**Hand-over: tabletop card shuffler for the games retail chains**

I visited the buyers this week. Families and club players with stiff or small hands find two decks hard to shuffle. They want a battery card shuffler for the table: put half the cards on each side, start it, and take out one mixed pack. Volume is 200,000 a year.

What they need:

- One or two decks of poker cards, 63.5 x 88.9 mm and 0.28 to 0.32 mm thick.
- Two decks (104 cards) mixed within 10 seconds. The halves must interleave irregularly, mostly card by card, with no bent or marked cards.
- The mixed pack comes out in one movement and can be gripped easily.
- Players want to watch the cards throughout, so that nobody suspects a trick.
- Ready for the shelf, no more than 230 mm long, 120 mm deep and 115 mm high. No more than 450 g without cells.
- Standard AA cells (IEC LR6, up to 14.5 x 50.5 mm), changed at home. Children are about, so the cells must stay behind something that needs a tool.
- It runs only while a hand holds the control. It should start within 5 mm of movement, at 2 to 6 N.
- Somebody will lean on that control: 60 N must break nothing.
- A short circuit in the wiring must not overheat the cells.
- Each chain wants its own print on the top.

It is used indoors on a dry table, with ordinary household dust.

The maker is a general toy and housewares firm with plastics, sheet-metal, die-casting, woodworking, printing and assembly departments, and regular suppliers of motors, electronics, springs, rubber, glass, fasteners and packaging.

---

**Three card places in 230 mm**

There are two stacks and one mixed pile. The obvious layout puts the pile in a well in the middle and a stack on each side, higher than the well, so that cards are thrown inward and fall. If the cards travel short edge first, three lengths of 88.9 mm already make 267 mm, against 230 allowed. Long edge first, three widths make 190.5 mm, which leaves room for walls and clearance. I choose that, with a housing 205 mm long and 96 mm deep.

Two decks at 0.32 mm make a pile 33 mm high. From the tray's floor to the lowest part hanging above it I keep about 44 mm. The platforms lie about 70 mm above the table, and the drives fit beneath them. They slope 4.5 degrees toward the well, which helps each stack settle against a gate as the feed jogs it.

The pile lands on a loose tray that slides out at the front. Notches in both sides of its floor leave about 27 mm of card edge bare, 12 mm deep, for finger and thumb. Tray and cover are clear polystyrene, shell and flap clear ABS, so the cards stay in view from stack to pile. Black gates and a black flap would hide part of each card as it passes. The clear resin costs more, and the drives show. The print is lettering on a clear adhesive film around the cover's arched window, so one cover serves every chain; a printed frame would hide the edges of the well from above.

**Letting one card through**

The slot under each gate must pass one card of 0.32 mm and stop two of 0.28, which is 0.56 together. That leaves a band of 0.24 mm. The simple way is a gate directly over the feed roller. But the roller's height depends on tyre, hub, axle, gear case, base and housing, and I expect that chain to scatter by about 0.3 mm. It would use up the whole band.

So I form both sides of the slot in the shell: a sill on the platform and two lips at the gate's ends. The lips stand 0.38 mm higher than the sill and about 1.65 mm further in. The card falls about 5% over that distance, which adds 0.08 mm and gives 0.47 mm, or about 0.5 with the stack lifted. The tyre holds the card's nose 0.35 mm over the sill, and 25 degree ramps bow its ends down into the slot. A tyre slightly high or low then changes the bow and not the slot.

To start the cards one at a time I add a slower kicker under the stack, a gear with a ribbed sector, which rises 1.5 mm through a window once a turn, lifts the stack and starts the bottom card.

In the well a flap hangs from two pins. Arriving cards knock it from side to side, and its fins turn them down.

**Two drives out of step**

One motor for both sides would need a shaft under the well, and would lock the two feeds into a regular pattern. Two independent motors drift against each other, which is the irregular mix the buyer wants.

Each side must feed 52 cards in 10 s, or 5.2 kicks a second. I take a 260-size 6 V motor at about 5,000 rpm under load. A 12-tooth pinion on a 60-tooth wheel gives 1,000 rpm, and 24 teeth on 48 turn the kicker at 500 rpm, or 8.3 kicks a second. Fifty-two cards take 6.2 s. The 60-tooth wheel also drives the roller's 20 teeth, at 3,000 rpm. With a 15 mm tyre that is 2.4 m/s, 2.5 times the sector's speed, so each card is drawn clear of the next.

Module 0.6 is enough. At the motor's 9 mN m stall torque the wheel carries 45 mN m, which is 6.3 N on the small gear's 7.2 mm radius. Over 3 mm of shared face that is about 10 MPa in the tooth; moist PA6 yields near 40. Pinions, kickers and hubs are acetal; the reduction gear between them is PA6, so no gear meshes with one of its own plastic. Each train sits between a moulded case and plate on 2 mm steel pins and is finished before it goes into the base.

**The bar and the cells**

A latching button would keep running with the hand away. I use a rocking lever with a 61 mm wide bar below the tray, returned by two coil springs. A nose under it presses one stamped phosphor-bronze leaf onto another after about 2 mm of travel at the bar's edge. By then each spring (0.36 N/mm) is squeezed 5.3 mm. Two times 1.9 N at 31 mm from the pivot gives 2.4 N at the edge, 49.5 mm out, and the leaf adds 0.4 N.

Under 60 N the bar's edge lands on a front foot of the base, as wide as the bar and reaching 0.5 mm farther out, so that the push goes straight into the table. A stop on the base's floor, 12 mm behind the edge, would put 720 N mm on the arms, or 37 MPa if one corner took it all, and ABS yields near 40. About 18 N on the edge would also tip a machine that nobody holds.

What bends the arms is a push 11 mm behind the edge, close to the housing, with the tray taken out. The pivot then takes 60 x 11 / 49.5 = 13.3 N, which makes 510 N mm where the arms meet the bar, 38 mm away. Two arms with four ribs give a section modulus of about 39 mm³, so 13 MPa, or 26 if one arm takes it all.

Four AA cells in series give 6 V and sit in two boxes that open downward. Each door has an M2 screw in a brass insert, because it is undone at every change of cells. Both motors together draw about 0.6 A. In each box a resettable fuse that holds 0.75 A and trips at 1.5 A links the two cells. A single fuse would be bypassed by a short between the other box's own two leads; the second one costs the motors a little voltage.

**What 200,000 a year asks of the pieces**

Injection moulding suits the housing, lever, cases and gears. Housing walls are about 2 mm with 0.5 to 1 degree of draft. In the shell, the lips are staggered from the sill so that the core can reach them from below. Switch leaves and battery contacts are stamped strip, nickel-plated. The tyres are pressed rubber. Motors, pins, screws, inserts, fuses and cable ties are bought.

Inserts, contacts, fuses and battery leads go into the base first, then the two finished drives, screwed from below. Switch leaves, the motors' leads, springs and lever follow. The shell is lowered on and held by four screws driven up through the base's posts. Then come the flap, the labelled cover, cells, doors and tray.

**Against the brief**

- Size: met, 205 x 108 x 101 mm with the tray in, over front foot and arched window.
- Mass: about 390 g without cells by estimate; to be weighed.
- Time: 6.2 s by calculation, if one card leaves at each kick and the motors hold 5,000 rpm. Ten seconds needs 3,120; worn cells are to be timed.
- Single cards, irregular mix, no marks: to be tested. The nose of the bottom card always rests on the tyre, which may start it without a kick; then its grip must come down. By estimate, the scatter of the mouldings may close the slot by 0.14 mm, to 0.33, and it nearly uses up the 0.3 mm I allow the tyre. Opened by more than 0.06 mm, the slot passes two thin cards. So the lips need mould inserts, ground to the first shots, and the scatter must be worked out both ways.
- Pack out in one movement, own print: met. Easy grip: to be tested with stiff hands, as the tray's front stands only about 4 mm proud of the housing; if they slip, it needs a deeper lip.
- Cards in view throughout: met, through clear shell, flap, tray, cover and film. Only the chain's lettering covers a little of the view from above.
- AA cells behind a tool: met. The boxes take 14.5 x 50.5 mm.
- Runs only while held: met; nothing latches. Start: met, 2.0 mm and 2.8 N at the edge, about 3.6 N close to the housing.
- 60 N on the bar: met by calculation, 26 MPa at worst in the arms against about 40. The front foot under the edge keeps the machine from tipping.
- Short circuit: met. A short across all four cells, or between either box's own two leads, runs through a fuse and trips it. A jam of both motors draws about 1.6 A, close to the trip current, and may end only when the bar is let go; how hot the cells get by then is to be measured.
- Dust: not shown. It can fall through the feed windows onto the gears; a dusty run must tell whether the cases need covers.

Some weak spots stay open. Cards overhang the platform's outer end by 2 mm, the price of the short housing. The well is 5.5 mm wider than a card at its mouth and 2.8 at the rear, so the pack needs a tap to square it; the buyer must say if that will do. With the tray in, only about 8 mm of the bar shows in front of it. There is depth for 12 mm more if stiff hands miss it. Gear teeth and axle seats have no draft, and some inside corners are sharp and need radii before the moulds are cut.

design.py (build123d, millimetres) builds the pieces and their assembly, and ends with product, the parts list, where each made piece names the folder of its shop programs. Its other words: bodies: what moves as one, the first standing still; joins: how the copies of a body hold; joints: a tree, each at 0 in the pose drawn; lifts_off: kept on by its weight, or free to be pulled out; flexible: thin and springy; stops: copies that meet at the end of a range; couples: gears, screws, belts and cables; followers: pushed along until they touch; springs: their two ends; cables: drawn only; order: each copy with the way it comes from, and how far; show: about six seconds of the product at work; comes_out: pulls right out; slack: loose by nature, but captive; bends: pressed aside as the other moves; in_place: wound, tied or threaded where it sits; limbs: a latch, tab or flap that bends as part of its piece; yearly: how many are made in a year; spec: the ratings, loads, sizes and flows of such a product; turn: leaves its place by turning. Part 1 of 2:

FILE: design.py
"""Two-deck battery card shuffler."""
from math import acos, atan2, cos, degrees, dist, pi, radians, sin, tan

from build123d import *


# Sizes count x along the machine, y from its front to its rear, and z up; PLACE turns its right end toward -y.
PLACE = Rot(0, 0, -90)

# Housing
LENGTH, DEPTH = 205, 96
WALL, THIN, RIB, DRAFT = 2, 1.6, 1.2, 0.5
BOTTOM, SEAM, TOP = 6.5, 15.5, 93.5
FLOOR = BOTTOM + WALL
END = LENGTH / 2 - 0.7  # the end walls stand back behind the fences
FENCE_GAP = 91.4  # takes a poker card's 88.9 side
FENCE_MID, FENCE_END = (70, 90.8), 81.5
PLATFORM, SLOPE = (39, 69), 4.5
LINES_X, LINES_Y, LINES_H = (42, 96), (16, 24, 32, 40), 0.2
KICKER_WINDOW, ROLLER_WINDOW_X, ROLLER_WINDOW_W = (31.5, 14), 52, 21
WELL_HALF, WELL_FLOOR, WELL_TOP, WELL_BACK, WELL_CORNER = 34.5, 19, 71.5, 45.6, 4  # takes a poker card's 63.5 side
SILL_CREST, SILL_FOOT = 41, 42.5
FEED_GAP, NOSE_LIFT, LEAD_IN, RAMP, LIP_Y = 0.5, 0.35, 0.7, 1.5, 25  # the gap passes one card of 0.3 and stops two
FOOT = ((62, BOTTOM), (81, 0), (86, 1.5), (88.5, BOTTOM))
BASE_END, BASE_CORNER, NOTCH_X = END + 0.4, 1.2, (14, 28.5)
FOOT_DEPTH, POST_TOP, POST_D, POST_BORE = 10, 58, 9.4, 6.2
FLOOR_RIBS_X, FLOOR_RIBS_Y, GUIDES_X, GUIDES_Y = 30, (2, 14, 26, 38), (-50, 50), (-41, 30)

# Holes and bosses for thread-forming screws of 2.2 and 2.9
SMALL_PILOT, SMALL_CLEAR, SMALL_BOSS = 1.7, 2.4, 4.6
LARGE_PILOT, LARGE_CLEAR, LARGE_BOSS = 2.3, 3.2, 5.8
COVER_PILOT = 1.9  # wider, and for a screw that cuts its thread, since polystyrene is brittle

# Cover, label and diverter
COVER_X, COVER_Y, COVER_FACE = 39.5, 45.4, TOP - 1
COVER_UNDER = COVER_FACE - THIN
SKIRT_Z, TAB_Z, TAB_Y, EAR_X, EAR_Z = 87, 83, 41, 34, 91.7
DOME_X, DOME_Y, DOME_RISE = 25, 28.7, 8.5
COVER_SCREW_X, COVER_SCREW_Z, SCREW_SEAT = 23.7, 87.4, 45.5
LUG_Y, LUG_L, LUG_W, LUG_PLAY = 44.2, 6, 5.4, 0.1
LUG_Z = COVER_SCREW_Z - LUG_W / 2
LUG_CORE, LUG_CORE_Y = 2, 40.4  # each lug is cored from above against sink, under the label
LABEL, LABEL_WINDOW, LABEL_T = (71, 84, 1.5), (2 * DOME_X + 1, 2 * DOME_Y + 1, 0.8), 0.2
FLAP_Z, FLAP_DROP, FLAP_EDGE, FLAP_PIN, FLAP_SEAT = 89.4, 23.5, 26, 2, 43.4
FINS, FIN_H, FIN_ANGLE = (7, 20), 5, 35

# Tray
TRAY_HALF, TRAY_FLOOR_HALF, TRAY_LENGTH, TRAY_FRONT_T, FINGER_R = 35, 32.8, 93.8, 2.4, 13.5
TRAY_SHOULDER, TRAY_HOLLOW, TRAY_TAB = 30, (19.5, 36.5), (13, 56)
RIB_PITCH, RIB_R, RIB_TOPS = 3.7, 1.5, (53, 53, 53, 53, 36, 32.5, 30, 28.5, 27.5, 26.5)
TRAY_OUT, TRAY_GAP = 22.5, 0.25

# Lever and switch: the bar's edge sinks 3.9 mm; the leaves meet after 2, at about 3 N
BAR_HALF, BAR_FRONT, BAR_CORNER, BAR_FOOT = 30.5, -59.5, 5, (-60, -38)
LEVER_TOP = WELL_FLOOR - WALL
LEVER_UNDER = LEVER_TOP - WALL
PIVOT_Y, PIVOT_Z, PIVOT_POST, EYE, TAIL_HALF, PRESS = -10, 12.9, 4.8, 5, 8, 4.5
TRUNNION_R, TRUNNION_X, PIVOT_PLAY = 1.5, (2.9, 13), 0.15  # wide and close, so that a press on the bar's end hardly rolls it
PIVOT_TOP = PIVOT_Z + TRUNNION_R + 0.05
HEEL_Y, HEEL_GAP, LEVER_RIB_END, BAR_RIBS = (-47.5, -45), 0.3, -30.5, ((-50.5, 2.9), (-55, 2.4))
SPRING_X, SPRING_Y, SPRING_D, SPRING_WIRE, SPRING_FREE, PEG_D, PEG_CORE = 21, -41, 6, 0.4, 10.5, 4.2, 2
LEAF_T, LEAF_W, LEAF_TIP, LEAF_TAIL, LEAF_HOLE, SOLDER_AT, SOLDER_HOLE = 0.3, 6, 28.5, 10, 2.3, -8, 1.2
CROSSING, LEAF_REACH, NOSE_AT, LEAF_PRELOAD, LEAF_Z, SWITCH_GAP, FORK_AT = -41, 26, 23, 0.25, 13, 1.75, -4
BEAD_L, BEAD_W, BEAD_R, BEAD_H = 2.4, 0.8, 0.3, 0.3

# Battery boxes for AA cells (IEC LR6: 49.2 to 50.5 long, 14.5 across at most); a coil presses each cell with about 4 N
BOX_X, BOX_Y, BOX_L, BOX_W, BOX_ROOF = 66.6, -21, 57, 30, 23.1
CELL_D, CELL_L, CELL_Y = 14.3, 50.3, 7.4
CELL_Z = BOTTOM + THIN + CELL_D / 2  # the cells lie on the door
DOOR_SCREW, DOOR_EAR, DOOR_TAB, DOOR_PLAY, DOOR_STEP, NAIL_NOTCH = -34, 10, 5, 0.3, WALL + 0.25, (4, 8)
INSERT_D, INSERT_L, INSERT_Z = 3, 4, BOTTOM + THIN  # a brass M2 insert takes each door's screw, and the door bears on it
STRIP_T, CONTACT_W, CONTACT_H, TAG_W, TAG_L, TAG_EYE = 0.3, 9, 14.6, 2.6, 11.5, 10
CLAW_AT, CLAW_W, CLAW_L, BEND_R = 2.8, 1.6, 3, 1
CLAW_BLANK = THIN - BEND_R + (BEND_R + STRIP_T / 2) * pi / 2 + CLAW_L
DIMPLE_D, DIMPLE_H, COIL_D, COIL_WIRE, COIL_FREE = 2.2, 1, 5.2, 0.45, 10
DIMPLE_AT, COIL_L = CELL_Z - BOX_ROOF + CONTACT_H, BOX_L - 2 * STRIP_T - DIMPLE_H - CELL_L
FUSE_D, FUSE_T, FUSE_PITCH, FUSE_LEAD, FUSE_REACH, FUSE_FOOT = 10.4, 3.1, 5.1, 0.5, 14, 3.5
TIE_Z, TIE_BUNDLE, TIE_W, TIE_T, TIE_HEAD = 22, 11.6, 2.5, 1, (5, 4.7, 3.6)
POSTS = ((84, BOX_Y), (54, 32))

# Drives: places are (x, height); depths count from the motor's face toward the front.
# With the motors at about 5000 rpm, the kicker lifts the stack off the platform and starts the bottom card 8 times a second;
# the tyre draws it out at 2.4 m/s, 2.5 times the sector's speed. At one card a kick, two decks pass in about 6 s.
MODULE, BACKLASH, SHIFT = 0.6, 0.15, 0.3
PINION_TEETH, WHEEL_TEETH, SMALL_TEETH, KICKER_TEETH, ROLLER_TEETH = 12, 60, 24, 48, 20
PINION_W, WHEEL_W, SMALL_W, KICKER_W, SECTOR_W, ROLLER_GEAR_W = 5.4, 3.5, 4.5, 4, 4, 6
ROLLER_X, ROLLER_RISE, TYRE_R, TYRE_W, TYRE_RIBS, DRUM_D = 44.5, 1.7, 7.5, 9, 36, 10.6
TYRE_BORE, TYRE_GROWTH, FLANGE_D, FLANGE_W = 9.8, 0.3, 12, 1
KICKER_X, KICKER_RISE, KICKER_R, SECTOR, SECTOR_RIBS, KICKER_POSE = 74.3, 1.5, 18, 80, 12, 75
SECTOR_FALL = 1  # the sector's ends lie lower, so that it lifts the stack and doesn't throw it
AXLE_D, AXLE_L, AXLE_START, BORE, HUB_D, COLLAR, END_PLAY = 2, 24, -1, 2.2, 4.6, 0.5, 0.2
PRESS_SOCKET, SLIP_SOCKET, SOCKET_L, FUNNEL = 1.97, 2.05, 3.3, 0.6
SLOT_L, LOOSE_SOCKET, PLATE_CLEAR = 2.5, 2.4, 2.6  # they take up 0.2 either way between the case's pitches and the plate's
ROLLER_DEPTH, WHEEL_DEPTH, KICKER_DEPTH = 9.5, 4, 13
MOTOR_D, MOTOR_L, MOTOR_CAP, MOTOR_BOSS, MOTOR_SHAFT = 23.8, 27, 5, 6.2, 8
MOTOR_SCREW, MOTOR_TAG, MOTOR_ANGLE, WASHER_T = 8.5, 8, -15, 0.5
KNURL_D, KNURL_ROOT, KNURL_L, KNURL_RIBS, PINION_BORE = 2.15, 1.85, 4.6, 12, 1.95
DRIVE_Y, CASE_DEPTH, CASE_X, CASE_TOP, PLATE_BOTTOM = 11.5, 21, (37, 98), (66.4, 69), 25.2
CASE_FOOT_X, CASE_FOOT_DEPTH, CASE_SCREWS, CASE_SCREW_DEPTH, CASE_PILOT = 90, 14, (48, 80), 4.6, 8.5
SPACERS, SPACER_TOP, CUP_D, CUP_BORE = ((40.5, 28.7), (94.4, 31), (94.4, 65)), CASE_DEPTH - WALL, 6.7, 4.6

SUB, CUT_TO = Mode.SUBTRACT, Mode.INTERSECT
STANDING = (Align.CENTER, Align.CENTER, Align.MIN)
SIDES = (1, -1)


def lean(height, angle=DRAFT):
    return height * tan(radians(angle))


def platform(x):
    return PLATFORM[1] + lean(x - PLATFORM[0], SLOPE)


def polar(radius, angle, centre=(0, 0)):
    return centre[0] + radius * cos(radians(angle)), centre[1] + radius * sin(radians(angle))


def bearing(a, b):
    return degrees(atan2(b[1] - a[1], b[0] - a[0]))


def centres(teeth, other):
    return MODULE * (teeth + other) / 2


ROLLER = (ROLLER_X, platform(ROLLER_X) + ROLLER_RISE - TYRE_R)
KICKER = (KICKER_X, platform(KICKER_X) + KICKER_RISE - KICKER_R)
TO_ROLLER, TO_KICKER, APART = centres(WHEEL_TEETH, ROLLER_TEETH), centres(SMALL_TEETH, KICKER_TEETH), dist(ROLLER, KICKER)
WHEEL = polar(TO_ROLLER, bearing(ROLLER, KICKER) - degrees(acos((TO_ROLLER**2 + APART**2 - TO_KICKER**2) / (2 * TO_ROLLER * APART))), ROLLER)
MOTOR = polar(centres(WHEEL_TEETH, PINION_TEETH), MOTOR_ANGLE, WHEEL)
MOTOR_SCREWS = [polar(way * MOTOR_SCREW, 90 + MOTOR_ANGLE, MOTOR) for way in SIDES]
AXLES = (  # each with the depths between which its wheel runs
    (ROLLER, (ROLLER_DEPTH - ROLLER_GEAR_W - COLLAR, ROLLER_DEPTH + TYRE_W + FLANGE_W + COLLAR)),
    (WHEEL, (WHEEL_DEPTH - COLLAR, WHEEL_DEPTH + WHEEL_W + SMALL_W + COLLAR)),
    (KICKER, (KICKER_DEPTH - KICKER_W - COLLAR, KICKER_DEPTH + SECTOR_W + COLLAR)))

# A stack stands against the gate and the cover's skirt, which lie in one plane. The feed gap is between the platform's sill
# and the gate's lips, both in the shell, so that neither the kicker nor the roller's play can open it. The tyre holds the
# bottom card's nose just over the sill; ramps bow its two ends down into the gap, also if the tyre is 0.3 too high or too low.
TYRE_TOP = ROLLER[1] + TYRE_R - (BORE - AXLE_D) / 2
CARD_SLOPE = (platform(LINES_X[1]) + LINES_H - TYRE_TOP) / (LINES_X[1] - ROLLER_X)
SILL_Z = TYRE_TOP - CARD_SLOPE * (ROLLER_X - COVER_X) - NOSE_LIFT
GATE_X, GATE_Z = COVER_X - WALL / 2, SILL_Z - lean(RAMP, SLOPE) + FEED_GAP

# The two switch leaves cross at a right angle under the lever, bead to bead: the upper one, then the lower.
LEAVES = [Location((*polar(-LEAF_REACH, turn, (0, CROSSING)), z), turn) for turn, z in ((-45, LEAF_Z), (-135, LEAF_Z - SWITCH_GAP - 2 * BEAD_H - LEAF_T))]
BOXES = [Location((side * BOX_X, BOX_Y, 0), 90 - 90 * side) for side in SIDES]
CELL_ROWS = [box * Rot(Z=turn) * Location((STRIP_T - BOX_L / 2, -CELL_Y, CELL_Z), (0, 90, 0)) for box in BOXES for turn in (0, 180)]
EYE_Z = BOX_ROOF + TAG_EYE


def pad(width, depth, z0, z1, draft=1, radius=0):
    """A block that has this size at z0 and narrows toward z1."""
    with BuildPart() as block:
        with BuildSketch(Plane((0, 0, z0), (1, 0, 0), (0, 0, z1 - z0))):
            RectangleRounded(width, depth, radius) if radius else Rectangle(width, depth)
        extrude(amount=abs(z1 - z0), taper=draft)
    return block.part


def peg(d, z0, z1, draft=1):
    """A round boss or core that has this diameter at its tip, z1, and widens toward z0."""
    height, plane = abs(z1 - z0), Plane((0, 0, z0), (1, 0, 0), (0, 0, z1 - z0))
    return Solid.make_cone(d / 2 + lean(height, draft), d / 2, height, plane) if draft else Solid.make_cylinder(d / 2, height, plane)


def pilot(d, mouth, end):
    """A cored hole that has this diameter halfway down."""
    return peg(d - lean(abs(end - mouth)), mouth, end, DRAFT)


def socket(mouth):
    """A blind hole that an axle is pressed into: a drafted way in, then a straight seat."""
    seat = AXLE_START + SOCKET_L
    return peg(BORE, mouth, seat, DRAFT).fuse(peg(PRESS_SOCKET, seat, AXLE_START, 0))


def slip_socket(length, width, mouth, end):
    """A funnel, then a blind hole for an axle's free end; longer than wide, it is a slot along x."""
    with BuildPart() as core:
        for depth, draft in ((FUNNEL, 45), (end - mouth, DRAFT)):
            grow = lean(depth, draft)
            with BuildSketch(Plane.XY.offset(mouth)):
                SlotOverall(length + 2 * grow, width + 2 * grow) if length > width else Circle(width / 2 + grow)
            extrude(amount=depth, taper=draft)
    return core.part


def domed(radius, z0, z1):
    """A round rib that has this radius at z0 and tapers to a domed end."""
    tip = radius - lean(abs(z1 - z0), 0.6)
    with BuildPart() as cone:
        add(peg(2 * tip, z0, z1, 0.6))
        fillet(cone.edges().filter_by(GeomType.CIRCLE).sort_by(SortBy.RADIUS)[0], tip - 0.1)
    return cone.part


def both_sides(points):
    return [(side * x, y) for x, y in points for side in SIDES]


def round_at(sketch, radius, *points):
    fillet([sketch.vertices().sort_by_distance((*point, 0))[0] for point in points], radius)


def well(grow=0, front=-DEPTH / 2 - 1):
    """The tunnel that the tray slides in, narrowing to the rear; grown, the outside of its walls."""
    with BuildPart() as tunnel:
        for y in (front, WELL_BACK + grow):
            narrower, top = lean(y + DEPTH / 2) - grow, WELL_TOP + grow
            half, floor = WELL_HALF - narrower, WELL_FLOOR + narrower
            low = half - lean(top - floor, 0.6)
            with BuildSketch(Plane.XZ.offset(-y)) as section:
                Polygon((-low, floor), (low, floor), (half, top), (-half, top), align=None)
                if not grow:
                    fillet(section.vertices().group_by(Axis.Y)[-1], WELL_CORNER)
        loft(ruled=True)
    return tunnel.part


def throats():
    # The slot under each gate, up to its two ramped lips; between these the gate stays clear of the card
    top = GATE_Z + LEAD_IN
    with BuildPart() as slots:
        with Locations((GATE_X, 0)):
            add(pad(WALL + 0.4, DEPTH, CASE_TOP[0], top))
        with BuildSketch(Plane.XZ.offset(LIP_Y), Plane.XZ.offset(-LIP_Y - DEPTH)):
            Polygon((WELL_HALF, GATE_Z), (COVER_X - RAMP, GATE_Z), (COVER_X, top), (WELL_HALF, top), align=None)
        extrude(amount=DEPTH, mode=SUB)
        mirror(about=Plane.YZ)
    return slots.part


def shell_room():
    """The hollow under the platforms, the gates and the well, with the lever's notch."""
    inner = END - WALL
    top = inner - lean(platform(inner) - SEAM, 1)
    with BuildPart() as room:
        with BuildSketch(Plane.XZ) as outline:
            Polygon((0, SEAM), (inner, SEAM), (top, platform(top) - WALL), (0, platform(0) - WALL), align=None)
            round_at(outline, 1, (top, platform(top)))
            mirror(about=Plane.YZ)
        extrude(amount=DEPTH / 2, both=True)
        add(throats())
        add(pad(LENGTH, DEPTH - 2 * WALL, SEAM, TOP, DRAFT), mode=CUT_TO)
        with Locations((0, -DEPTH / 2, SEAM)):
            Box(2 * BAR_HALF + 1, 3 * WALL, WALL + 1, align=STANDING)
        add(well(WALL, -DEPTH / 2 - 2 * WALL), mode=SUB)
    return room.part


def shell_trough():
    """All that lies between the fences, above the platforms and beyond the end walls."""
    outer, inner = END - lean(platform(END) - SEAM, 1), WELL_HALF - 1.2
    with BuildPart() as trough:
        add(pad(LENGTH + 10, FENCE_GAP, TOP + 1, SEAM, DRAFT))
        with BuildSketch(Plane.XZ) as deck:
            sill = (SILL_FOOT, platform(SILL_FOOT)), (SILL_CREST, SILL_Z), (GATE_X, SILL_Z), (GATE_X, platform(GATE_X))
            Polygon((0, SEAM), (END, SEAM), (outer, platform(outer)), *sill, (inner, platform(inner)), (inner, POST_TOP), (0, POST_TOP), align=None)
            round_at(deck, 3, (outer, platform(outer)), (inner, platform(inner)))
            mirror(about=Plane.YZ)
        extrude(amount=DEPTH / 2, both=True, mode=SUB)
    return trough.part


def cover_screws():
    """Where the four heads bear; z points out of the wall."""
    return [Location((x, y, COVER_SCREW_Z), (-90 if y > 0 else 90, 0, 0)) for x, y in both_sides([(COVER_SCREW_X, -SCREW_SEAT), (COVER_SCREW_X, SCREW_SEAT)])]


def cover_screw_hole():
    return peg(4.8, 6, 0).fuse(peg(SMALL_CLEAR, 0, LUG_Y - SCREW_SEAT - 0.1, 0))


def flap_seat(top):
    # Two cheeks that cradle one of the diverter's pins
    with BuildPart() as seat:
        add(pad(5.2, 3, WELL_TOP, top, DRAFT))
        with BuildSketch(Plane.XZ):
            SlotCenterPoint((0, top), (0, FLAP_Z + 0.05), FLAP_PIN + 0.4)
            Polygon((-0.5, WELL_TOP), (0.5, WELL_TOP), (0.7, FLAP_Z), (-0.7, FLAP_Z), align=None)
        extrude(amount=WALL, both=True, mode=SUB)
    return seat.part


def make_shell():
    corner = (LENGTH / 2 - lean(FENCE_END - SEAM, 1), FENCE_END)
    with BuildPart() as shell:
        with BuildSketch(Plane.XZ) as fence:
            with BuildLine():
                Polyline((COVER_X, TOP), (0, TOP), (0, SEAM), (LENGTH / 2, SEAM), corner)
                ThreePointArc(corner, FENCE_MID, (COVER_X, TOP))
            make_face()
            round_at(fence, 6, corner)
            mirror(about=Plane.YZ)
        extrude(amount=DEPTH, both=True)
        add(pad(LENGTH + 10, DEPTH, SEAM, TOP + 1, DRAFT), mode=CUT_TO)
        walls = shell.faces().sort_by(Axis.Y)
        fillet([edge for edge in walls[0].edges() + walls[-1].edges() if edge.center().Z > SEAM + 1], 0.6)
        add(shell_trough(), mode=SUB)
        with Locations(*both_sides([((EAR_X + COVER_X) / 2, 0)])):  # notches for the cover's ears
            add(pad(COVER_X - EAR_X + 0.4, DEPTH + 2, TOP + 1, EAR_Z), mode=SUB)
        inside = COVER_UNDER - 0.2
        with Locations(*both_sides([(GATE_X, 0)])):  # gates that hold the stacks back; they end just under the cover's tabs and skirts
            add([pad(WALL, DEPTH - WALL, GATE_Z, TAB_Z - 0.2, DRAFT), pad(WALL, 2 * TAB_Y - 0.6, GATE_Z, SKIRT_Z - 0.2, DRAFT)])
        for side in SIDES:  # pads for the cover's screws and seats for the diverter
            with Locations(*both_sides([(COVER_SCREW_X, side * (LUG_Y + LUG_PLAY - lean(COVER_SCREW_Z - WELL_TOP) + 1.25))])):
                add(pad(7, 2.5, WELL_TOP, inside, DRAFT))
            with Locations((0, side * (FLAP_SEAT + 1.5))):
                add(flap_seat(inside))
        add([well(), shell_room()], mode=SUB)
        with Locations(*cover_screws()):
            add(cover_screw_hole(), mode=SUB)
        with Locations(*both_sides([(KICKER_X, 0)])):
            add(pad(*KICKER_WINDOW, TOP, POST_TOP, DRAFT), mode=SUB)
        with Locations(*both_sides([((ROLLER_WINDOW_X + WELL_HALF - 2) / 2, 0)])):
            add(pad(ROLLER_WINDOW_X - WELL_HALF + 2, ROLLER_WINDOW_W, GATE_Z, ROLLER[1] + 1), mode=SUB)
        middle = sum(LINES_X) / 2
        for side in SIDES:  # fine ribs that the cards glide on
            with Locations(Location((side * middle, 0, platform(middle) - LINES_H), (0, -side * SLOPE, 0))):
                with Locations(*[(0, way * y) for y in LINES_Y for way in SIDES]):
                    add(pad(LINES_X[1] - LINES_X[0], 1.1, 0, 2 * LINES_H, 40))
        for x, y in both_sides(POSTS):  # screw bosses
            with Locations((x, y)):
                add(peg(LARGE_BOSS, platform(abs(x)) - 1, POST_TOP, DRAFT))
                add(pilot(LARGE_PILOT, POST_TOP, platform(abs(x)) - WALL - 0.4), mode=SUB)
    return shell.part


def pan(inset=0):
    """The base's body with its feet; inset by a wall, the hollow in it."""
    half, low = BASE_END - inset, BOTTOM + inset
    corner = (half - lean(SEAM - low, 1), low)
    with BuildPart() as body:
        with BuildSketch(Plane.XZ) as outline:
            Polygon((0, low), corner, (half, SEAM), (0, SEAM), align=None)
            round_at(outline, 4 - inset, corner)
            mirror(about=Plane.YZ)
        extrude(amount=DEPTH / 2, both=True)
        for y in (-DEPTH / 2 + FOOT_DEPTH / 2, DEPTH / 2 - FOOT_DEPTH / 2):
            with Locations((0, y)):
                add(feet(inset))
        add(pad(2 * half, DEPTH - 2 * inset, SEAM, -1, 1, max(BASE_CORNER - inset, 0)), mode=CUT_TO)
    return body.part

def feet(inset):
    # One row of feet; the bar's own foot stands between the front two
    with BuildPart() as row:
        with BuildSketch(Plane.XZ):
            with BuildLine():
                inner, sole, heel, outer = FOOT
                TangentArc(sole, inner, tangent=(-1, 0))
                TangentArc(sole, heel, tangent=(1, 0))
                Polyline(heel, outer, (outer[0], SEAM), (inner[0], SEAM), inner)
            make_face()
            mirror(about=Plane.YZ)
            if inset:
                offset(amount=-inset, kind=Kind.INTERSECTION)
        extrude(amount=FOOT_DEPTH, both=True)
        add(pad(LENGTH, FOOT_DEPTH + 0.6 - 2 * inset, FLOOR + inset, -1, 1), mode=CUT_TO)
    return row.part


def battery_box():
    return pad(BOX_L + 2 * THIN, BOX_W + 2 * THIN, BOTTOM + 1, BOX_ROOF + THIN, DRAFT)


def door_outline(grow=0):
    with BuildSketch() as outline:
        Rectangle(BOX_L + 2 * grow, BOX_W + 2 * grow)
        with Locations((DOOR_SCREW / 2, 0)):
            SlotCenterToCenter(-DOOR_SCREW, DOOR_EAR + 2 * grow)
    return outline.sketch

def battery_room():
    # Room for two cells, with the door's recess and the contacts' slots
    ledge, contacts = BOTTOM + THIN, [(side, way * CELL_Y, CONTACT_W) for side in SIDES for way in SIDES]
    with BuildPart() as room:
        with BuildSketch(Plane.XY.offset(BOTTOM)):
            add(door_outline())
        extrude(amount=THIN)
        add(pad(BOX_L - 2 * THIN, BOX_W, ledge, BOX_ROOF, DRAFT))
        for side, y, width in contacts:
            with Locations((side * (BOX_L / 2 - 0.28), y)):
                add(pad(0.9, width + 0.5, BOTTOM, BOX_ROOF, DRAFT))
            with Locations((side * (BOX_L / 2 - 1.3), y)):
                add(pad(2, width - 1.4, ledge, BOX_ROOF, DRAFT))
            with Locations((side * (BOX_L - BEND_R - STRIP_T) / 2, y, BOX_ROOF)):
                Box(BEND_R + STRIP_T, 2 * CLAW_AT + CLAW_W + 0.3, THIN, align=STANDING)
        with Locations((BOX_L / 2 - 0.4, 0)):  # window for the door's tab
            add(pad(2 * THIN + 1, DOOR_TAB + 2.6, BOTTOM, BOTTOM + DOOR_STEP + THIN + 0.3))
        with Locations((DOOR_SCREW - DOOR_EAR / 2 - 0.5, 0)):  # notch for a fingernail, under the tip of the door's ear
            add(pad(*NAIL_NOTCH, BOTTOM, ledge + 0.8))
    return room.part


def post_bores():
    return [peg(POST_BORE, BOX_ROOF if y == BOX_Y else BOTTOM, POST_TOP - WALL, DRAFT).moved(Pos(x, y)) for x, y in both_sides(POSTS)]


def case_screws():
    return both_sides([(x, DRIVE_Y - CASE_SCREW_DEPTH) for x in CASE_SCREWS])


def make_base():
    with BuildPart() as base:
        add(pan())
        add(pan(WALL), mode=SUB)
        reach = BAR_FOOT[1] - BAR_FOOT[0]
        with Locations((0, sum(BAR_FOOT) / 2)):  # a foot that stops the bar under its edge, cored from below
            add(pad(2 * BAR_HALF, reach, FLOOR, 0, 1, BAR_CORNER))
            add(pad(2 * (BAR_HALF - WALL), reach - 2 * WALL, -1, BOTTOM, 1, BAR_CORNER - WALL), mode=SUB)
        with Locations((0, -DEPTH / 2 + 0.4)):  # over this foot the wall leans back, so that the mould can open
            add(pad(2 * BAR_HALF, 1, FLOOR, SEAM, DRAFT))
        with Locations(*both_sides([(sum(NOTCH_X) / 2, -DEPTH / 2 + 1)])):
            add(pad(NOTCH_X[1] - NOTCH_X[0], 3, SEAM, FLOOR), mode=SUB)
        # Battery boxes, posts, ribs and the seats of lever and switch
        with Locations(*BOXES):
            add(battery_box())
            with Locations((DOOR_SCREW + 2, 0)):
                add(pad(DOOR_EAR + 12.5, DOOR_EAR + 4, FLOOR - 1, FLOOR + THIN, radius=3))
            with Locations((DOOR_SCREW + INSERT_D, 0)):  # a web ties the insert's boss to the box
                add(pad(INSERT_D, WALL, FLOOR, INSERT_Z + INSERT_L))
            with Locations((DOOR_SCREW, 0)):
                add(peg(2 * INSERT_D, FLOOR, INSERT_Z + INSERT_L + 1))
                add(peg(INSERT_D, SEAM, BOTTOM, 0), mode=SUB)
        add([box * battery_room() for box in BOXES], mode=SUB)
        for x, y in both_sides(POSTS):
            with Locations((x, y)):
                add(peg(POST_D, BOX_ROOF + 1 if y == BOX_Y else FLOOR, POST_TOP, DRAFT))
                add(peg(LARGE_CLEAR, POST_TOP - WALL, POST_TOP, 0), mode=SUB)
        add(post_bores(), mode=SUB)
        with Locations(*case_screws()):
            add(peg(LARGE_CLEAR, BOTTOM, FLOOR, 0), mode=SUB)
        ends = [Location((side * (END - WALL), y), 90 - 90 * side) for side in SIDES for y in GUIDES_Y]
        with Locations(*ends, *[Location((x, side * (DEPTH / 2 - WALL)), 90 * side) for side in SIDES for x in GUIDES_X]):  # ribs that locate the shell
            add(pad(WALL, 1.4, FLOOR - 0.5, SEAM, DRAFT))
            with Locations((-1.25, 0)):
                add(pad(2.1, 1.4, FLOOR - 0.5, SEAM + 2, DRAFT))
        with Locations(*[(0, y) for y in FLOOR_RIBS_Y]):  # floor ribs
            add(pad(2 * FLOOR_RIBS_X, RIB, FLOOR, FLOOR + WALL))
        with Locations(*both_sides([(FLOOR_RIBS_X, sum(FLOOR_RIBS_Y) / len(FLOOR_RIBS_Y))])):
            add(pad(RIB, FLOOR_RIBS_Y[-1] + WALL, FLOOR, FLOOR + WALL))
        with Locations((0, PIVOT_Y)):  # the lever's post and fulcrum
            add(pad(2 * TRUNNION_X[1] + 2, 1.5, FLOOR, PIVOT_Z - TRUNNION_R - PIVOT_PLAY))
            add(peg(PIVOT_POST, FLOOR, PIVOT_TOP, DRAFT))
            add(pilot(SMALL_PILOT, SEAM, BOTTOM), mode=SUB)
        with Locations(*both_sides([(SPRING_X, SPRING_Y)])):
            add(peg(PEG_D, FLOOR, FLOOR + THIN))
            add(pilot(PEG_CORE, FLOOR + THIN, FLOOR), mode=SUB)
        for leaf in LEAVES:
            floor = FLOOR - leaf.position.Z
            with Locations(leaf):
                add([peg(SMALL_BOSS, floor, 0), peg(SMALL_BOSS, floor - 1, -8)])
                add(pilot(SMALL_PILOT, 0, -6.8), mode=SUB)
                with Locations((FORK_AT, 0)):  # a fork keeps the leaf from turning
                    add(pad(RIB, LEAF_W + 3, floor, 0.9))
                    add(pad(WALL, LEAF_W + 0.4, 1, -0.1), mode=SUB)
    return base.part


def make_door():
    # Battery door
    with BuildPart() as door:
        with BuildSketch():
            add(door_outline(-DOOR_PLAY))
            with Locations((DOOR_SCREW, 0)):
                Circle(SMALL_CLEAR / 2, mode=SUB)
        extrude(amount=THIN)
        end, top = BOX_L / 2 - DOOR_PLAY, DOOR_STEP + THIN
        with BuildSketch(Plane.XZ):
            Polygon((end - 2, THIN), (end, THIN), (end, DOOR_STEP), (end + 3.6, DOOR_STEP), (end + 3.6, top - 0.4), (end + 2, top), (end - 1.5, top), align=None)
        extrude(amount=DOOR_TAB / 2, both=True)
    return door.part


def dome(inset=0):
    radius = (DOME_X**2 + DOME_RISE**2) / (2 * DOME_RISE)
    with BuildPart() as arch:
        with Locations((0, 0, COVER_FACE + DOME_RISE - radius)):
            Cylinder(radius - inset, DEPTH, rotation=(90, 0, 0))
        add(pad(2 * COVER_X, 2 * (DOME_Y - inset), COVER_UNDER, TOP + DOME_RISE, 3), mode=CUT_TO)
        fillet(arch.edges().filter_by(GeomType.LINE, reverse=True), 0.4 if inset else 1.2)
    return arch.part


def cover_pilot():
    return pilot(COVER_PILOT, 0, LUG_Y - SCREW_SEAT - LUG_L - 0.1)


def make_cover():
    with BuildPart() as cover:
        with BuildSketch(Plane.XY.offset(COVER_UNDER)):
            Rectangle(2 * COVER_X, 2 * COVER_Y)
        extrude(amount=TOP - COVER_UNDER)
        with Locations(*[(side * (EAR_X + COVER_X) / 2, 0, EAR_Z) for side in SIDES]):  # ears
            Box(COVER_X - EAR_X, DEPTH - 1, TOP - EAR_Z, align=STANDING)
        fillet(cover.edges().filter_by(Axis.Z).filter_by(lambda edge: abs(edge.center().Y) > COVER_Y + 1), 1)
        add(pad(2 * (COVER_X - THIN), 2 * (COVER_Y - THIN), TOP, COVER_FACE, 10), mode=SUB)
        with Locations(*both_sides([(COVER_X - THIN / 2, 0)])):  # skirts, with a tab at each end
            add(pad(THIN, 2 * COVER_Y, COVER_UNDER, TAB_Z))
        add(pad(LENGTH, 2 * TAB_Y, TAB_Z - 1, SKIRT_Z), mode=SUB)
        fillet(cover.edges().filter_by(Axis.X).group_by(Axis.Z)[0], 1.5)
        add(dome())
        add(dome(THIN), mode=SUB)
        for side in SIDES:  # lugs for the screws
            with Locations(*both_sides([(COVER_SCREW_X, side * (LUG_Y - LUG_L / 2))])):
                add(pad(LUG_W, LUG_L, COVER_UNDER, LUG_Z, DRAFT))
            with Locations(*both_sides([(COVER_SCREW_X - 1, side * (LUG_Y - RIB / 2))])):
                add(pad(10.4, RIB, COVER_UNDER, LUG_Z, DRAFT))
            with Locations(*both_sides([(COVER_SCREW_X, side * LUG_CORE_Y)])):
                add(peg(LUG_CORE, COVER_FACE, COVER_UNDER), mode=SUB)
        with Locations(*cover_screws()):
            add(cover_pilot(), mode=SUB)
    return cover.part


def make_label():
    with BuildPart() as label:
        with BuildSketch():
            RectangleRounded(*LABEL)
            RectangleRounded(*LABEL_WINDOW, mode=SUB)
        extrude(amount=LABEL_T)
    return label.part


def fin():
    rise = lean(FIN_H, FIN_ANGLE)
    with BuildPart() as ramp:
        with BuildSketch(Plane.YZ):
            with Locations((-FLAP_DROP, 0)):
                Polygon((0, 0), (0, RIB / 2), (rise, RIB / 2 + FIN_H), (rise + 1, RIB / 2 + FIN_H), (2 * rise, 0), align=None)
        extrude(amount=RIB, both=True)
        add(pad(RIB, LENGTH, 0, 2 * FIN_H, DRAFT), mode=CUT_TO)
        mirror(about=Plane.XY)
    return ramp.part


def make_diverter():
    # A flap that hangs from two pins along x; cards knock it to and fro, and its fins turn them down
    with BuildPart() as flap:
        with BuildSketch() as blade:
            half = FLAP_SEAT - 0.4
            Polygon((0, 0), (0, -FLAP_DROP), (FLAP_EDGE, -FLAP_DROP), (half, -FLAP_DROP / 2), (half, 0), align=None)
            round_at(blade, 8, (FLAP_EDGE, -FLAP_DROP), (half, -FLAP_DROP / 2))
            mirror(about=Plane.YZ)
        extrude(amount=RIB / 2, both=True)
        Cylinder(FLAP_PIN / 2, FENCE_GAP - 1, rotation=(0, 90, 0))
        with Locations(*both_sides([(x, 0) for x in FINS])):
            add(fin())
    return flap.part


def make_tray():
    root, height = TRAY_FRONT_T, TRAY_TAB[1]
    shoulder = (TRAY_HALF - lean(TRAY_SHOULDER, 1), TRAY_SHOULDER)
    with BuildPart() as tray:
        with BuildSketch(Plane.XZ) as front:
            with BuildLine():
                Polyline(TRAY_TAB, (0, height), (0, 0), (TRAY_HALF, 0), shoulder)
                Spline(shoulder, TRAY_HOLLOW, TRAY_TAB, tangents=((-1, 0.15), (-0.08, 1)))
            make_face()
            round_at(front, 2.5, shoulder, TRAY_TAB)
            mirror(about=Plane.YZ)
        extrude(amount=root)
        with Locations((0, -root / 2)):
            add(pad(LENGTH, root, 0, height, DRAFT), mode=CUT_TO)
        for k in range(1 - len(RIB_TOPS), len(RIB_TOPS)):
            with Locations(Location((k * RIB_PITCH, 0.3 - root, 0), (-DRAFT, 0, 0))):
                add(domed(RIB_R, -1, RIB_TOPS[abs(k)]))
        split(bisect_by=Plane.XY)
        with BuildSketch() as floor:
            with Locations((0, TRAY_LENGTH)):
                Rectangle(2 * TRAY_FLOOR_HALF, TRAY_LENGTH + 1, align=(Align.CENTER, Align.MAX))
            with Locations(*both_sides([(TRAY_FLOOR_HALF, TRAY_LENGTH / 2)])):  # finger notches
                Circle(FINGER_R, mode=SUB)
            fillet(floor.vertices().filter_by(lambda v: v.Y > 1), 2)
        extrude(amount=WALL)
        fillet(tray.edges().filter_by(Axis.X).sort_by_distance((0, 0, WALL))[0], WALL / 2)
    return tray.part


def lever_profile(rise=0):
    """The lever's upper face seen from the side, from the bar to the eye."""
    eye = PIVOT_Z + WALL / 2
    return [(y, z + rise) for y, z in ((BAR_FRONT - 1, LEVER_TOP), (PIVOT_Y - 2 * EYE, LEVER_TOP), (PIVOT_Y - EYE, eye), (0, eye))]


def underside(y, gap=0):
    """The height of a point under the lever that ends this far above the base's floor when the lever is pressed."""
    return PIVOT_Z + (FLOOR + gap - PIVOT_Z) / cos(radians(PRESS)) + lean(PIVOT_Y - y, PRESS)


def lever_rib(end):
    # A rib under an arm; its heel stays clear of the base's floor, so that the bar's edge stops the lever
    heel = [(y, underside(y, HEEL_GAP)) for y in HEEL_Y]
    with BuildPart() as rib:
        with BuildSketch(Plane.YZ):
            toe = [(BAR_FRONT + 1, z) for z in (LEVER_UNDER, underside(BAR_FRONT))]
            Polygon(*toe, *heel, (end - 7, heel[1][1]), (end, LEVER_UNDER), align=None)
        extrude(amount=RIB, both=True)
        add(pad(THIN, LENGTH, LEVER_UNDER, FLOOR), mode=CUT_TO)
    return rib.part


def make_lever():
    bar_back, arm = -DEPTH / 2 - 0.6, NOTCH_X[1] - 0.5
    with BuildPart() as lever:
        with BuildSketch(Plane.YZ):
            Polygon(*lever_profile(-WALL), *lever_profile()[::-1], align=None)
        extrude(amount=BAR_HALF, both=True)
        with BuildSketch() as plan:
            Polygon((0, BAR_FRONT), (BAR_HALF, BAR_FRONT), (BAR_HALF, bar_back), (arm, bar_back), (arm, SPRING_Y + 3), (TAIL_HALF, PIVOT_Y + EYE), (0, PIVOT_Y + EYE), align=None)
            round_at(plan, BAR_CORNER, (BAR_HALF, BAR_FRONT))
            mirror(about=Plane.YZ)
            with Locations((0, bar_back + 2)):  # the base's wall stands up between the arms
                RectangleRounded(2 * NOTCH_X[0] + 1, 4, 0.5, mode=SUB)
            with Locations((0, PIVOT_Y)):
                Circle(PIVOT_POST / 2 + 0.25, mode=SUB)
            with Locations(*[(leaf.position.X, leaf.position.Y) for leaf in LEAVES]):  # room for the leaves' screws
                Circle(3, mode=SUB)
        extrude(amount=TOP, mode=CUT_TO)
        with BuildSketch(Plane.XY.offset(LEVER_UNDER)) as skirt:
            with Locations((0, bar_back)):
                Rectangle(2 * BAR_HALF, bar_back - BAR_FRONT, align=(Align.CENTER, Align.MAX))
            fillet(skirt.vertices().group_by(Axis.Y)[0], BAR_CORNER)
            with Locations((0, bar_back)):
                RectangleRounded(2 * (BAR_HALF - RIB), 2 * (bar_back - BAR_FRONT - RIB), BAR_CORNER - RIB, mode=SUB)
        extrude(amount=underside(BAR_FRONT) - LEVER_UNDER)  # its front edge lands on the bar's foot
        # Ribs along the arms and the bar, trunnions, spring pegs and the nose that bears on the upper leaf
        for x, end in ((NOTCH_X[0] + 1.7, LEVER_RIB_END), (arm - 1.7, SPRING_Y + 4)):
            with Locations(*both_sides([(x, 0)])):
                add(lever_rib(end))
        for y, depth in BAR_RIBS:
            with Locations((0, y)):
                add(pad(2 * (arm - 1.7), THIN, LEVER_UNDER, LEVER_UNDER - depth))
        with BuildSketch(Plane.YZ.offset(TRUNNION_X[0]), Plane.YZ.offset(-TRUNNION_X[1])):
            with Locations((PIVOT_Y, PIVOT_Z)):
                Circle(TRUNNION_R)
        extrude(amount=TRUNNION_X[1] - TRUNNION_X[0])
        with Locations(*both_sides([(SPRING_X, SPRING_Y)])):
            add(peg(PEG_D, LEVER_UNDER, LEVER_UNDER - THIN))
            add(peg(PEG_CORE, LEVER_UNDER - THIN, LEVER_UNDER, 0), mode=SUB)
        with BuildSketch(Plane(LEAVES[0] * Plane.XZ.location)):
            SlotCenterPoint((NOSE_AT, LEAF_T + 1.3), (NOSE_AT, LEAF_T + RIB / 2 - LEAF_PRELOAD), RIB)
        extrude(amount=LEAF_W / 2, both=True)
    return lever.part


def tube(d, wall, length):
    with BuildPart() as ring:
        with BuildSketch():
            Circle(d / 2)
            Circle(d / 2 - wall, mode=SUB)
        extrude(amount=length)
    return ring.part


def make_spring():
    # Lever spring as fitted
    return tube(SPRING_D, SPRING_WIRE, LEVER_UNDER - FLOOR)


def make_coil():
    # Battery spring as fitted
    return tube(COIL_D, COIL_WIRE, COIL_L)


def make_leaf():
    # Switch leaf with a contact bead at its tip and a solder eye in its tail
    with BuildPart() as leaf:
        with BuildSketch():
            with Locations(((LEAF_TIP - LEAF_TAIL) / 2, 0)):
                RectangleRounded(LEAF_TIP + LEAF_TAIL, LEAF_W, 1)
            Circle(LEAF_HOLE / 2, mode=SUB)
            with Locations((SOLDER_AT, 0)):
                Circle(SOLDER_HOLE / 2, mode=SUB)
        extrude(amount=LEAF_T)
        bead = pad(BEAD_L + 2 * BEAD_H, BEAD_W + 2 * BEAD_H, 0, BEAD_H, 45, BEAD_R + BEAD_H)
        add(Pos(LEAF_REACH, 0, LEAF_T) * bead)
        add(Pos(LEAF_REACH, 0) * bead, mode=SUB)
    return leaf.part


def folded_claw():
    """A bend upward from the origin, and the straight strip beyond it."""
    with BuildPart() as bent:
        with BuildSketch(Plane.YZ):
            with BuildLine():
                arc = JernArc((0, STRIP_T / 2), (1, 0), BEND_R + STRIP_T / 2, 90)
                PolarLine(arc @ 1, CLAW_L, 90)
            trace(line_width=STRIP_T)
        extrude(amount=CLAW_W / 2, both=True)
    return bent.part


def contact(width, dimples, folded):
    # Battery contact: a dimple for each cell meets its plus or centres a coil, and two claws are folded over the box's roof
    neck = THIN - BEND_R
    with BuildPart() as plate:
        with BuildSketch():
            RectangleRounded(width, CONTACT_H, 0.5, align=(Align.CENTER, Align.MIN))
            with Locations(*both_sides([(CLAW_AT, CONTACT_H)])):
                Rectangle(CLAW_W, neck if folded else CLAW_BLANK, align=(Align.CENTER, Align.MIN))
        extrude(amount=STRIP_T)
        with Locations(*[(x, DIMPLE_AT) for x in dimples]):
            add(peg(DIMPLE_D, STRIP_T, STRIP_T + DIMPLE_H, 45))
            add(peg(DIMPLE_D, 0, DIMPLE_H, 45), mode=SUB)
        if folded:
            with Locations(*both_sides([(CLAW_AT, CONTACT_H + neck)])):
                add(folded_claw())
    return plate.part


def make_terminal(folded=True):
    # Its tag stays upright, so that the eye is soldered well clear of the plastic
    with BuildPart() as terminal:
        add(contact(CONTACT_W, [0], folded))
        with BuildSketch():
            with Locations((0, CONTACT_H)):
                Rectangle(TAG_W, TAG_L, align=(Align.CENTER, Align.MIN))
            with Locations((0, CONTACT_H + TAG_EYE)):
                Circle(SOLDER_HOLE / 2, mode=SUB)
        extrude(amount=STRIP_T)
    return terminal.part


def teeth(count, shift=0):
    """Outline of a spur gear, 20 degrees, with a tooth on +y."""
    pitch, pressure = MODULE * count / 2, radians(20)
    base, root, tip = pitch * cos(pressure), pitch + MODULE * (shift - 1.25), pitch + MODULE * (shift + 1)
    half = (pi / 2 + 2 * shift * tan(pressure) - BACKLASH / MODULE / 2) / count + tan(pressure) - pressure
    start = max(base, root)
    flank = [(r, degrees(half - tan(acos(base / r)) + acos(base / r))) for r in (start, (2 * start + tip) / 3, tip)]
    with BuildSketch() as outline:
        with BuildSketch(mode=Mode.PRIVATE) as tooth:
            with BuildLine():
                left, right = ([polar(r, 90 + side * a) for r, a in flank] for side in SIDES)
                ThreePointArc(left)
                ThreePointArc(right)
                Line(left[2], right[2])
                Polyline(left[0], polar(root - 0.3, 90 + flank[0][1]), polar(root - 0.3, 90 - flank[0][1]), right[0])
            make_face()
        Circle(root)
        with PolarLocations(0, count):
            add(tooth.sketch)
    return outline.sketch


def groove(outer, z0, z1):
    """The ring that is cored out between a gear's hub and its rim."""
    return peg(outer, z0, z1).cut(peg(HUB_D, z1, z0))


def collars(back, front):
    return [peg(HUB_D, back, back - COLLAR, 0), peg(HUB_D, front, front + COLLAR, 0)]


def make_pinion():
    # Motor pinion, pressed on the shaft's knurl
    with BuildPart() as pinion:
        extrude(teeth(PINION_TEETH, SHIFT), PINION_W)
        Hole(PINION_BORE / 2)
    return pinion.part


def make_reduction_gear():
    # Wheel and small gear in one
    with BuildPart() as gear:
        extrude(teeth(WHEEL_TEETH, -SHIFT), WHEEL_W)
        extrude(teeth(SMALL_TEETH).moved(Pos(Z=WHEEL_W)), SMALL_W)
        add(groove(MODULE * (WHEEL_TEETH - 9), 0, WHEEL_W - THIN), mode=SUB)
        add(groove(MODULE * (SMALL_TEETH - 7), WHEEL_W + SMALL_W, WHEEL_W), mode=SUB)
        add(collars(0, WHEEL_W + SMALL_W))
        Hole(BORE / 2)
    return gear.part

def make_kicker():
    """Gear with a ribbed sector that pushes the bottom card; z = 0 is the gear's front face."""
    first, step, low = 90 - SECTOR / 2, SECTOR / SECTOR_RIBS, KICKER_R - 0.7
    with BuildPart() as kicker:
        extrude(teeth(KICKER_TEETH).moved(Pos(Z=-KICKER_W)), KICKER_W)
        add(groove(MODULE * (KICKER_TEETH - 8), -KICKER_W, -THIN), mode=SUB)
        with BuildSketch():
            ribs = [(r, first + step * (k + part)) for k in range(SECTOR_RIBS) for r, part in ((low, 0.1), (KICKER_R, 0.38), (KICKER_R, 0.62), (low, 0.9))]
            crown = [polar(r - SECTOR_FALL * (2 * (angle - 90) / SECTOR) ** 2, angle) for r, angle in ribs]
            Polygon(polar(KICKER_R - 8, first), *crown, polar(KICKER_R - 8, first + SECTOR), align=None)
        extrude(amount=SECTOR_W)
        add(peg(2 * (low - SECTOR_FALL - RIB), SECTOR_W, THIN), mode=SUB)
        add([peg(HUB_D, 0, SECTOR_W), *collars(-KICKER_W, SECTOR_W)])
        Hole(BORE / 2)
    return kicker.part

def make_roller():
    """Pinion, and the drum that holds the tyre behind a flange; z = 0 lies between them."""
    end = TYRE_W + FLANGE_W
    with BuildPart() as roller:
        extrude(teeth(ROLLER_TEETH, SHIFT).moved(Pos(Z=-ROLLER_GEAR_W)), ROLLER_GEAR_W)
        add([peg(DRUM_D, 0, TYRE_W, 0), peg(FLANGE_D, TYRE_W, end)])
        add([groove(DRUM_D - 2.8, end, 0.5), groove(DRUM_D - 2.8, -ROLLER_GEAR_W, -1)], mode=SUB)
        add(collars(-ROLLER_GEAR_W, end))
        add([peg(BORE - 0.05, -ROLLER_GEAR_W - 1, 0, DRAFT), peg(BORE - 0.05, end + 1, 0, DRAFT)], mode=SUB)
    return roller.part


def make_tyre():
    """As moulded; stretched over the drum, its tread grows to TYRE_R."""
    with BuildPart() as tyre:
        with BuildSketch():
            Circle(TYRE_R - TYRE_GROWTH)
            with PolarLocations(TYRE_R - TYRE_GROWTH, TYRE_RIBS):
                Circle(0.3, mode=SUB)
            Circle(TYRE_BORE / 2, mode=SUB)
        extrude(amount=TYRE_W)
    return tyre.part


def case_outline():
    left, right = CASE_X
    with BuildSketch() as outline:
        Polygon((left, FLOOR), (CASE_FOOT_X, FLOOR), (CASE_FOOT_X, 18), (right, PLATE_BOTTOM), (right, CASE_TOP[1]), (left, CASE_TOP[0]), align=None)
        round_at(outline, 3, (right, CASE_TOP[1]), (left, CASE_TOP[0]))
    return outline.sketch


def make_case():
    # The right gear case, lying on its motor face
    left, width = CASE_X[0], CASE_FOOT_X - CASE_X[0]
    with BuildPart() as case:
        extrude(case_outline(), WALL)
        with Locations((left + width / 2, FLOOR)):  # foot
            add(pad(width, 2 * WALL, WALL, CASE_FOOT_DEPTH, DRAFT))
        with Locations((left + 0.8, FLOOR + 4), (CASE_FOOT_X - 0.8, FLOOR + 4)):
            add(pad(THIN, 10, WALL, CASE_FOOT_DEPTH, DRAFT))
        with Locations(*[(x, FLOOR + 3.5) for x in CASE_SCREWS]):
            add(pad(LARGE_BOSS, 10, WALL, CASE_SCREW_DEPTH + LARGE_BOSS / 2))
        split(bisect_by=Plane.ZX.offset(FLOOR))
        with Locations(*[Location((x, FLOOR, CASE_SCREW_DEPTH), (-90, 0, 0)) for x in CASE_SCREWS]):
            add(pilot(LARGE_PILOT, -1, CASE_PILOT), mode=SUB)
        with Locations(*SPACERS):
            add(peg(SMALL_BOSS, WALL, SPACER_TOP, DRAFT))
            add(pilot(SMALL_PILOT, SPACER_TOP, SPACER_TOP - 6), mode=SUB)
            add(peg(SMALL_PILOT + 0.4, 0, SPACER_TOP - 7.5, DRAFT), mode=SUB)
        for at, span in AXLES:
            with Locations(at):
                add([peg(HUB_D, WALL, span[0] - END_PLAY), peg(HUB_D, 0, AXLE_START - 1.2)])
                add(socket(span[0]), mode=SUB)
        with Locations(MOTOR):
            Hole(MOTOR_BOSS / 2 + 0.05)
        with Locations(*MOTOR_SCREWS):
            Hole(SMALL_CLEAR / 2)
    return case.part


def make_plate():
    # The plate that closes the right gear case: funnels find the axles, and cups sink the screws' heads clear of the tags
    # The roller's axle locates it, the kicker's sets its angle in a slot that points at the roller, and the wheel's has room all round
    face, axle_end = CASE_DEPTH + WALL, AXLE_START + AXLE_L + 0.6
    sockets = (SLIP_SOCKET, SLIP_SOCKET), (LOOSE_SOCKET, LOOSE_SOCKET), (SLOT_L, SLIP_SOCKET)
    with BuildPart() as plate:
        extrude(case_outline().moved(Pos(Z=CASE_DEPTH)), WALL)
        split(bisect_by=Plane.ZX.offset(PLATE_BOTTOM))
        for (at, span), size in zip(AXLES, sockets):
            mouth = span[1] + END_PLAY
            with Locations(Location(at, bearing(ROLLER, KICKER))):
                add([peg(HUB_D, CASE_DEPTH, mouth), peg(HUB_D, face, axle_end + 1.2)])
                add(slip_socket(*size, mouth, axle_end), mode=SUB)
        with Locations(*SPACERS):
            add(peg(CUP_D, CASE_DEPTH, SPACER_TOP))
            add(peg(CUP_BORE, face, CASE_DEPTH), mode=SUB)
            Hole(PLATE_CLEAR / 2)
    return plate.part


def make_left_case():
    return mirror(make_case(), Plane.YZ)


def make_left_plate():
    return mirror(make_plate(), Plane.YZ)


def make_motor():
    # Brushed motor of size 260 with two M2 holes in its face
    with BuildPart() as motor:
        add(peg(MOTOR_D, 0, MOTOR_CAP - MOTOR_L, 0))
        fillet(motor.edges().sort_by(Axis.Z)[-1], 0.9)
        add([peg(MOTOR_D - 1, MOTOR_CAP - MOTOR_L, -MOTOR_L, 0), peg(MOTOR_BOSS, 1.6, -MOTOR_L - 1.5, 0)])
        add(peg(AXLE_D + 0.04, 2, -4, 0), mode=SUB)
        with Locations((0, MOTOR_SCREW), (0, -MOTOR_SCREW)):
            add(peg(2, 0, -4, 0), mode=SUB)
        with Locations((0, MOTOR_TAG, -MOTOR_L - 3), (0, -MOTOR_TAG, -MOTOR_L - 3)):
            Box(2.4, 0.4, 3, align=STANDING)
    return motor.part


def pin(start, end):
    with BuildPart() as rod:
        add(peg(AXLE_D, start, end, 0))
        chamfer(rod.edges().filter_by(GeomType.CIRCLE), 0.2)
    return rod.part


def make_shaft():
    # The motor's shaft with a straight knurl at its end
    start = MOTOR_SHAFT - 0.4 - KNURL_L
    with BuildPart() as shaft:
        add(pin(-3, MOTOR_SHAFT))
        add(peg(KNURL_D, start, start + KNURL_L, 0), mode=SUB)
        with BuildSketch(Plane.XY.offset(start)):
            Polygon(*[polar((KNURL_ROOT if k % 2 else KNURL_D) / 2, 180 * k / KNURL_RIBS) for k in range(2 * KNURL_RIBS)], align=None)
        extrude(amount=KNURL_L)
    return shaft.part


def make_fuse():
    # Resettable fuse; it links the two cells of a box, with a foot of each lead on a terminal's tag
    lead = (FUSE_REACH, FUSE_PITCH / 2, 0), (FUSE_REACH / 2, FUSE_PITCH / 2, 0), (2, CELL_Y, 0), (0, CELL_Y, 0), (0, CELL_Y, -FUSE_FOOT)
    with BuildPart() as fuse:
        with Locations((FUSE_REACH, 0)):
            Cylinder(FUSE_D / 2, FUSE_T)
        fillet(fuse.edges().filter_by(GeomType.CIRCLE), 0.6)
        for side in SIDES:
            with BuildLine():
                FilletPolyline(*[(x, side * y, z) for x, y, z in lead], radius=FUSE_LEAD)
            with BuildSketch(Plane.YZ.offset(FUSE_REACH)):
                with Locations((side * FUSE_PITCH / 2, 0)):
                    Circle(FUSE_LEAD / 2)
            sweep()
    return fuse.part


def make_tie():
    # Cable tie, closed round a post and the motor's leads
    r, (length, width, height) = TIE_BUNDLE / 2, TIE_HEAD
    with BuildPart() as tie:
        with BuildSketch():
            Circle(r + TIE_T)
            Rectangle(r + TIE_T, r + TIE_T, align=(Align.MIN, Align.MIN))
            Circle(r, mode=SUB)
            Rectangle(r, r, align=(Align.MIN, Align.MIN), mode=SUB)
        extrude(amount=TIE_W / 2, both=True)
        with Locations((r + TIE_T / 2, r + height / 2)):
            Box(length, height, width)
    return tie.part


def make_insert():
    # Heat-set insert M2
    with BuildPart() as insert:
        add(peg(INSERT_D, 0, -INSERT_L, 0))
        Hole(1)
    return insert.part


def make_cell():
    with BuildPart() as cell:
        add(peg(CELL_D, 0, CELL_L - 1.2, 0))
        chamfer(cell.edges().filter_by(GeomType.CIRCLE), 0.4)
        add(peg(5.1, 1, CELL_L, 0))
    return cell.part


def screw(d, length, head, height, pointed=True, flange=0, flute=0):
    """Pan-head screw with a cross recess."""
    with BuildPart() as part:
        Cylinder(head / 2, height, align=STANDING)
        fillet(part.edges().sort_by(Axis.Z)[-1], height / 2)
        with Locations((0, 0, height)):
            add([pad(head * 0.55, d / 4, 0, -height / 2, 10), pad(d / 4, head * 0.55, 0, -height / 2, 10)], mode=SUB)
        point = 0.8 * d if pointed else 0
        add(peg(d, 0, point - length, 0))
        if pointed:
            add(peg(0.2 * d, point - length, -length, degrees(atan2(1, 2))))
        if flange:
            Cylinder(flange / 2, 0.6, align=STANDING)
        if flute:
            with Locations((0, 0, -length)):
                Box(d, d, flute, align=Align.MIN, mode=SUB)
    return part.part


def meshed(angle, count, at, other, other_at):
    """The turn that puts a gear in mesh with one that stands at this angle."""
    line = bearing(at, other_at)
    return line + 90 - (180 - (line - 90 - angle) * count) / other


WHEEL_POSE = meshed(KICKER_POSE, KICKER_TEETH, KICKER, SMALL_TEETH, WHEEL)
ROLLER_POSE = meshed(WHEEL_POSE, WHEEL_TEETH, WHEEL, ROLLER_TEETH, ROLLER)
PINION_POSE = meshed(WHEEL_POSE, WHEEL_TEETH, WHEEL, PINION_TEETH, MOTOR)
DRIVE = Location((0, DRIVE_Y, 0), (90, 0, 0))
FLIP = Rot(180, 0, 0)


def in_drives(at, depth, turn=0):
    """One place in the right drive, and its twin in the left."""
    return [DRIVE * Location((side * at[0], at[1], depth), side * turn) for side in SIDES]


def on_wall(side, y):
    """A contact's place on an end wall of a battery box."""
    return Plane((side * BOX_L / 2, y, BOX_ROOF - CONTACT_H), (0, -side, 0), (-side, 0, 0)).location
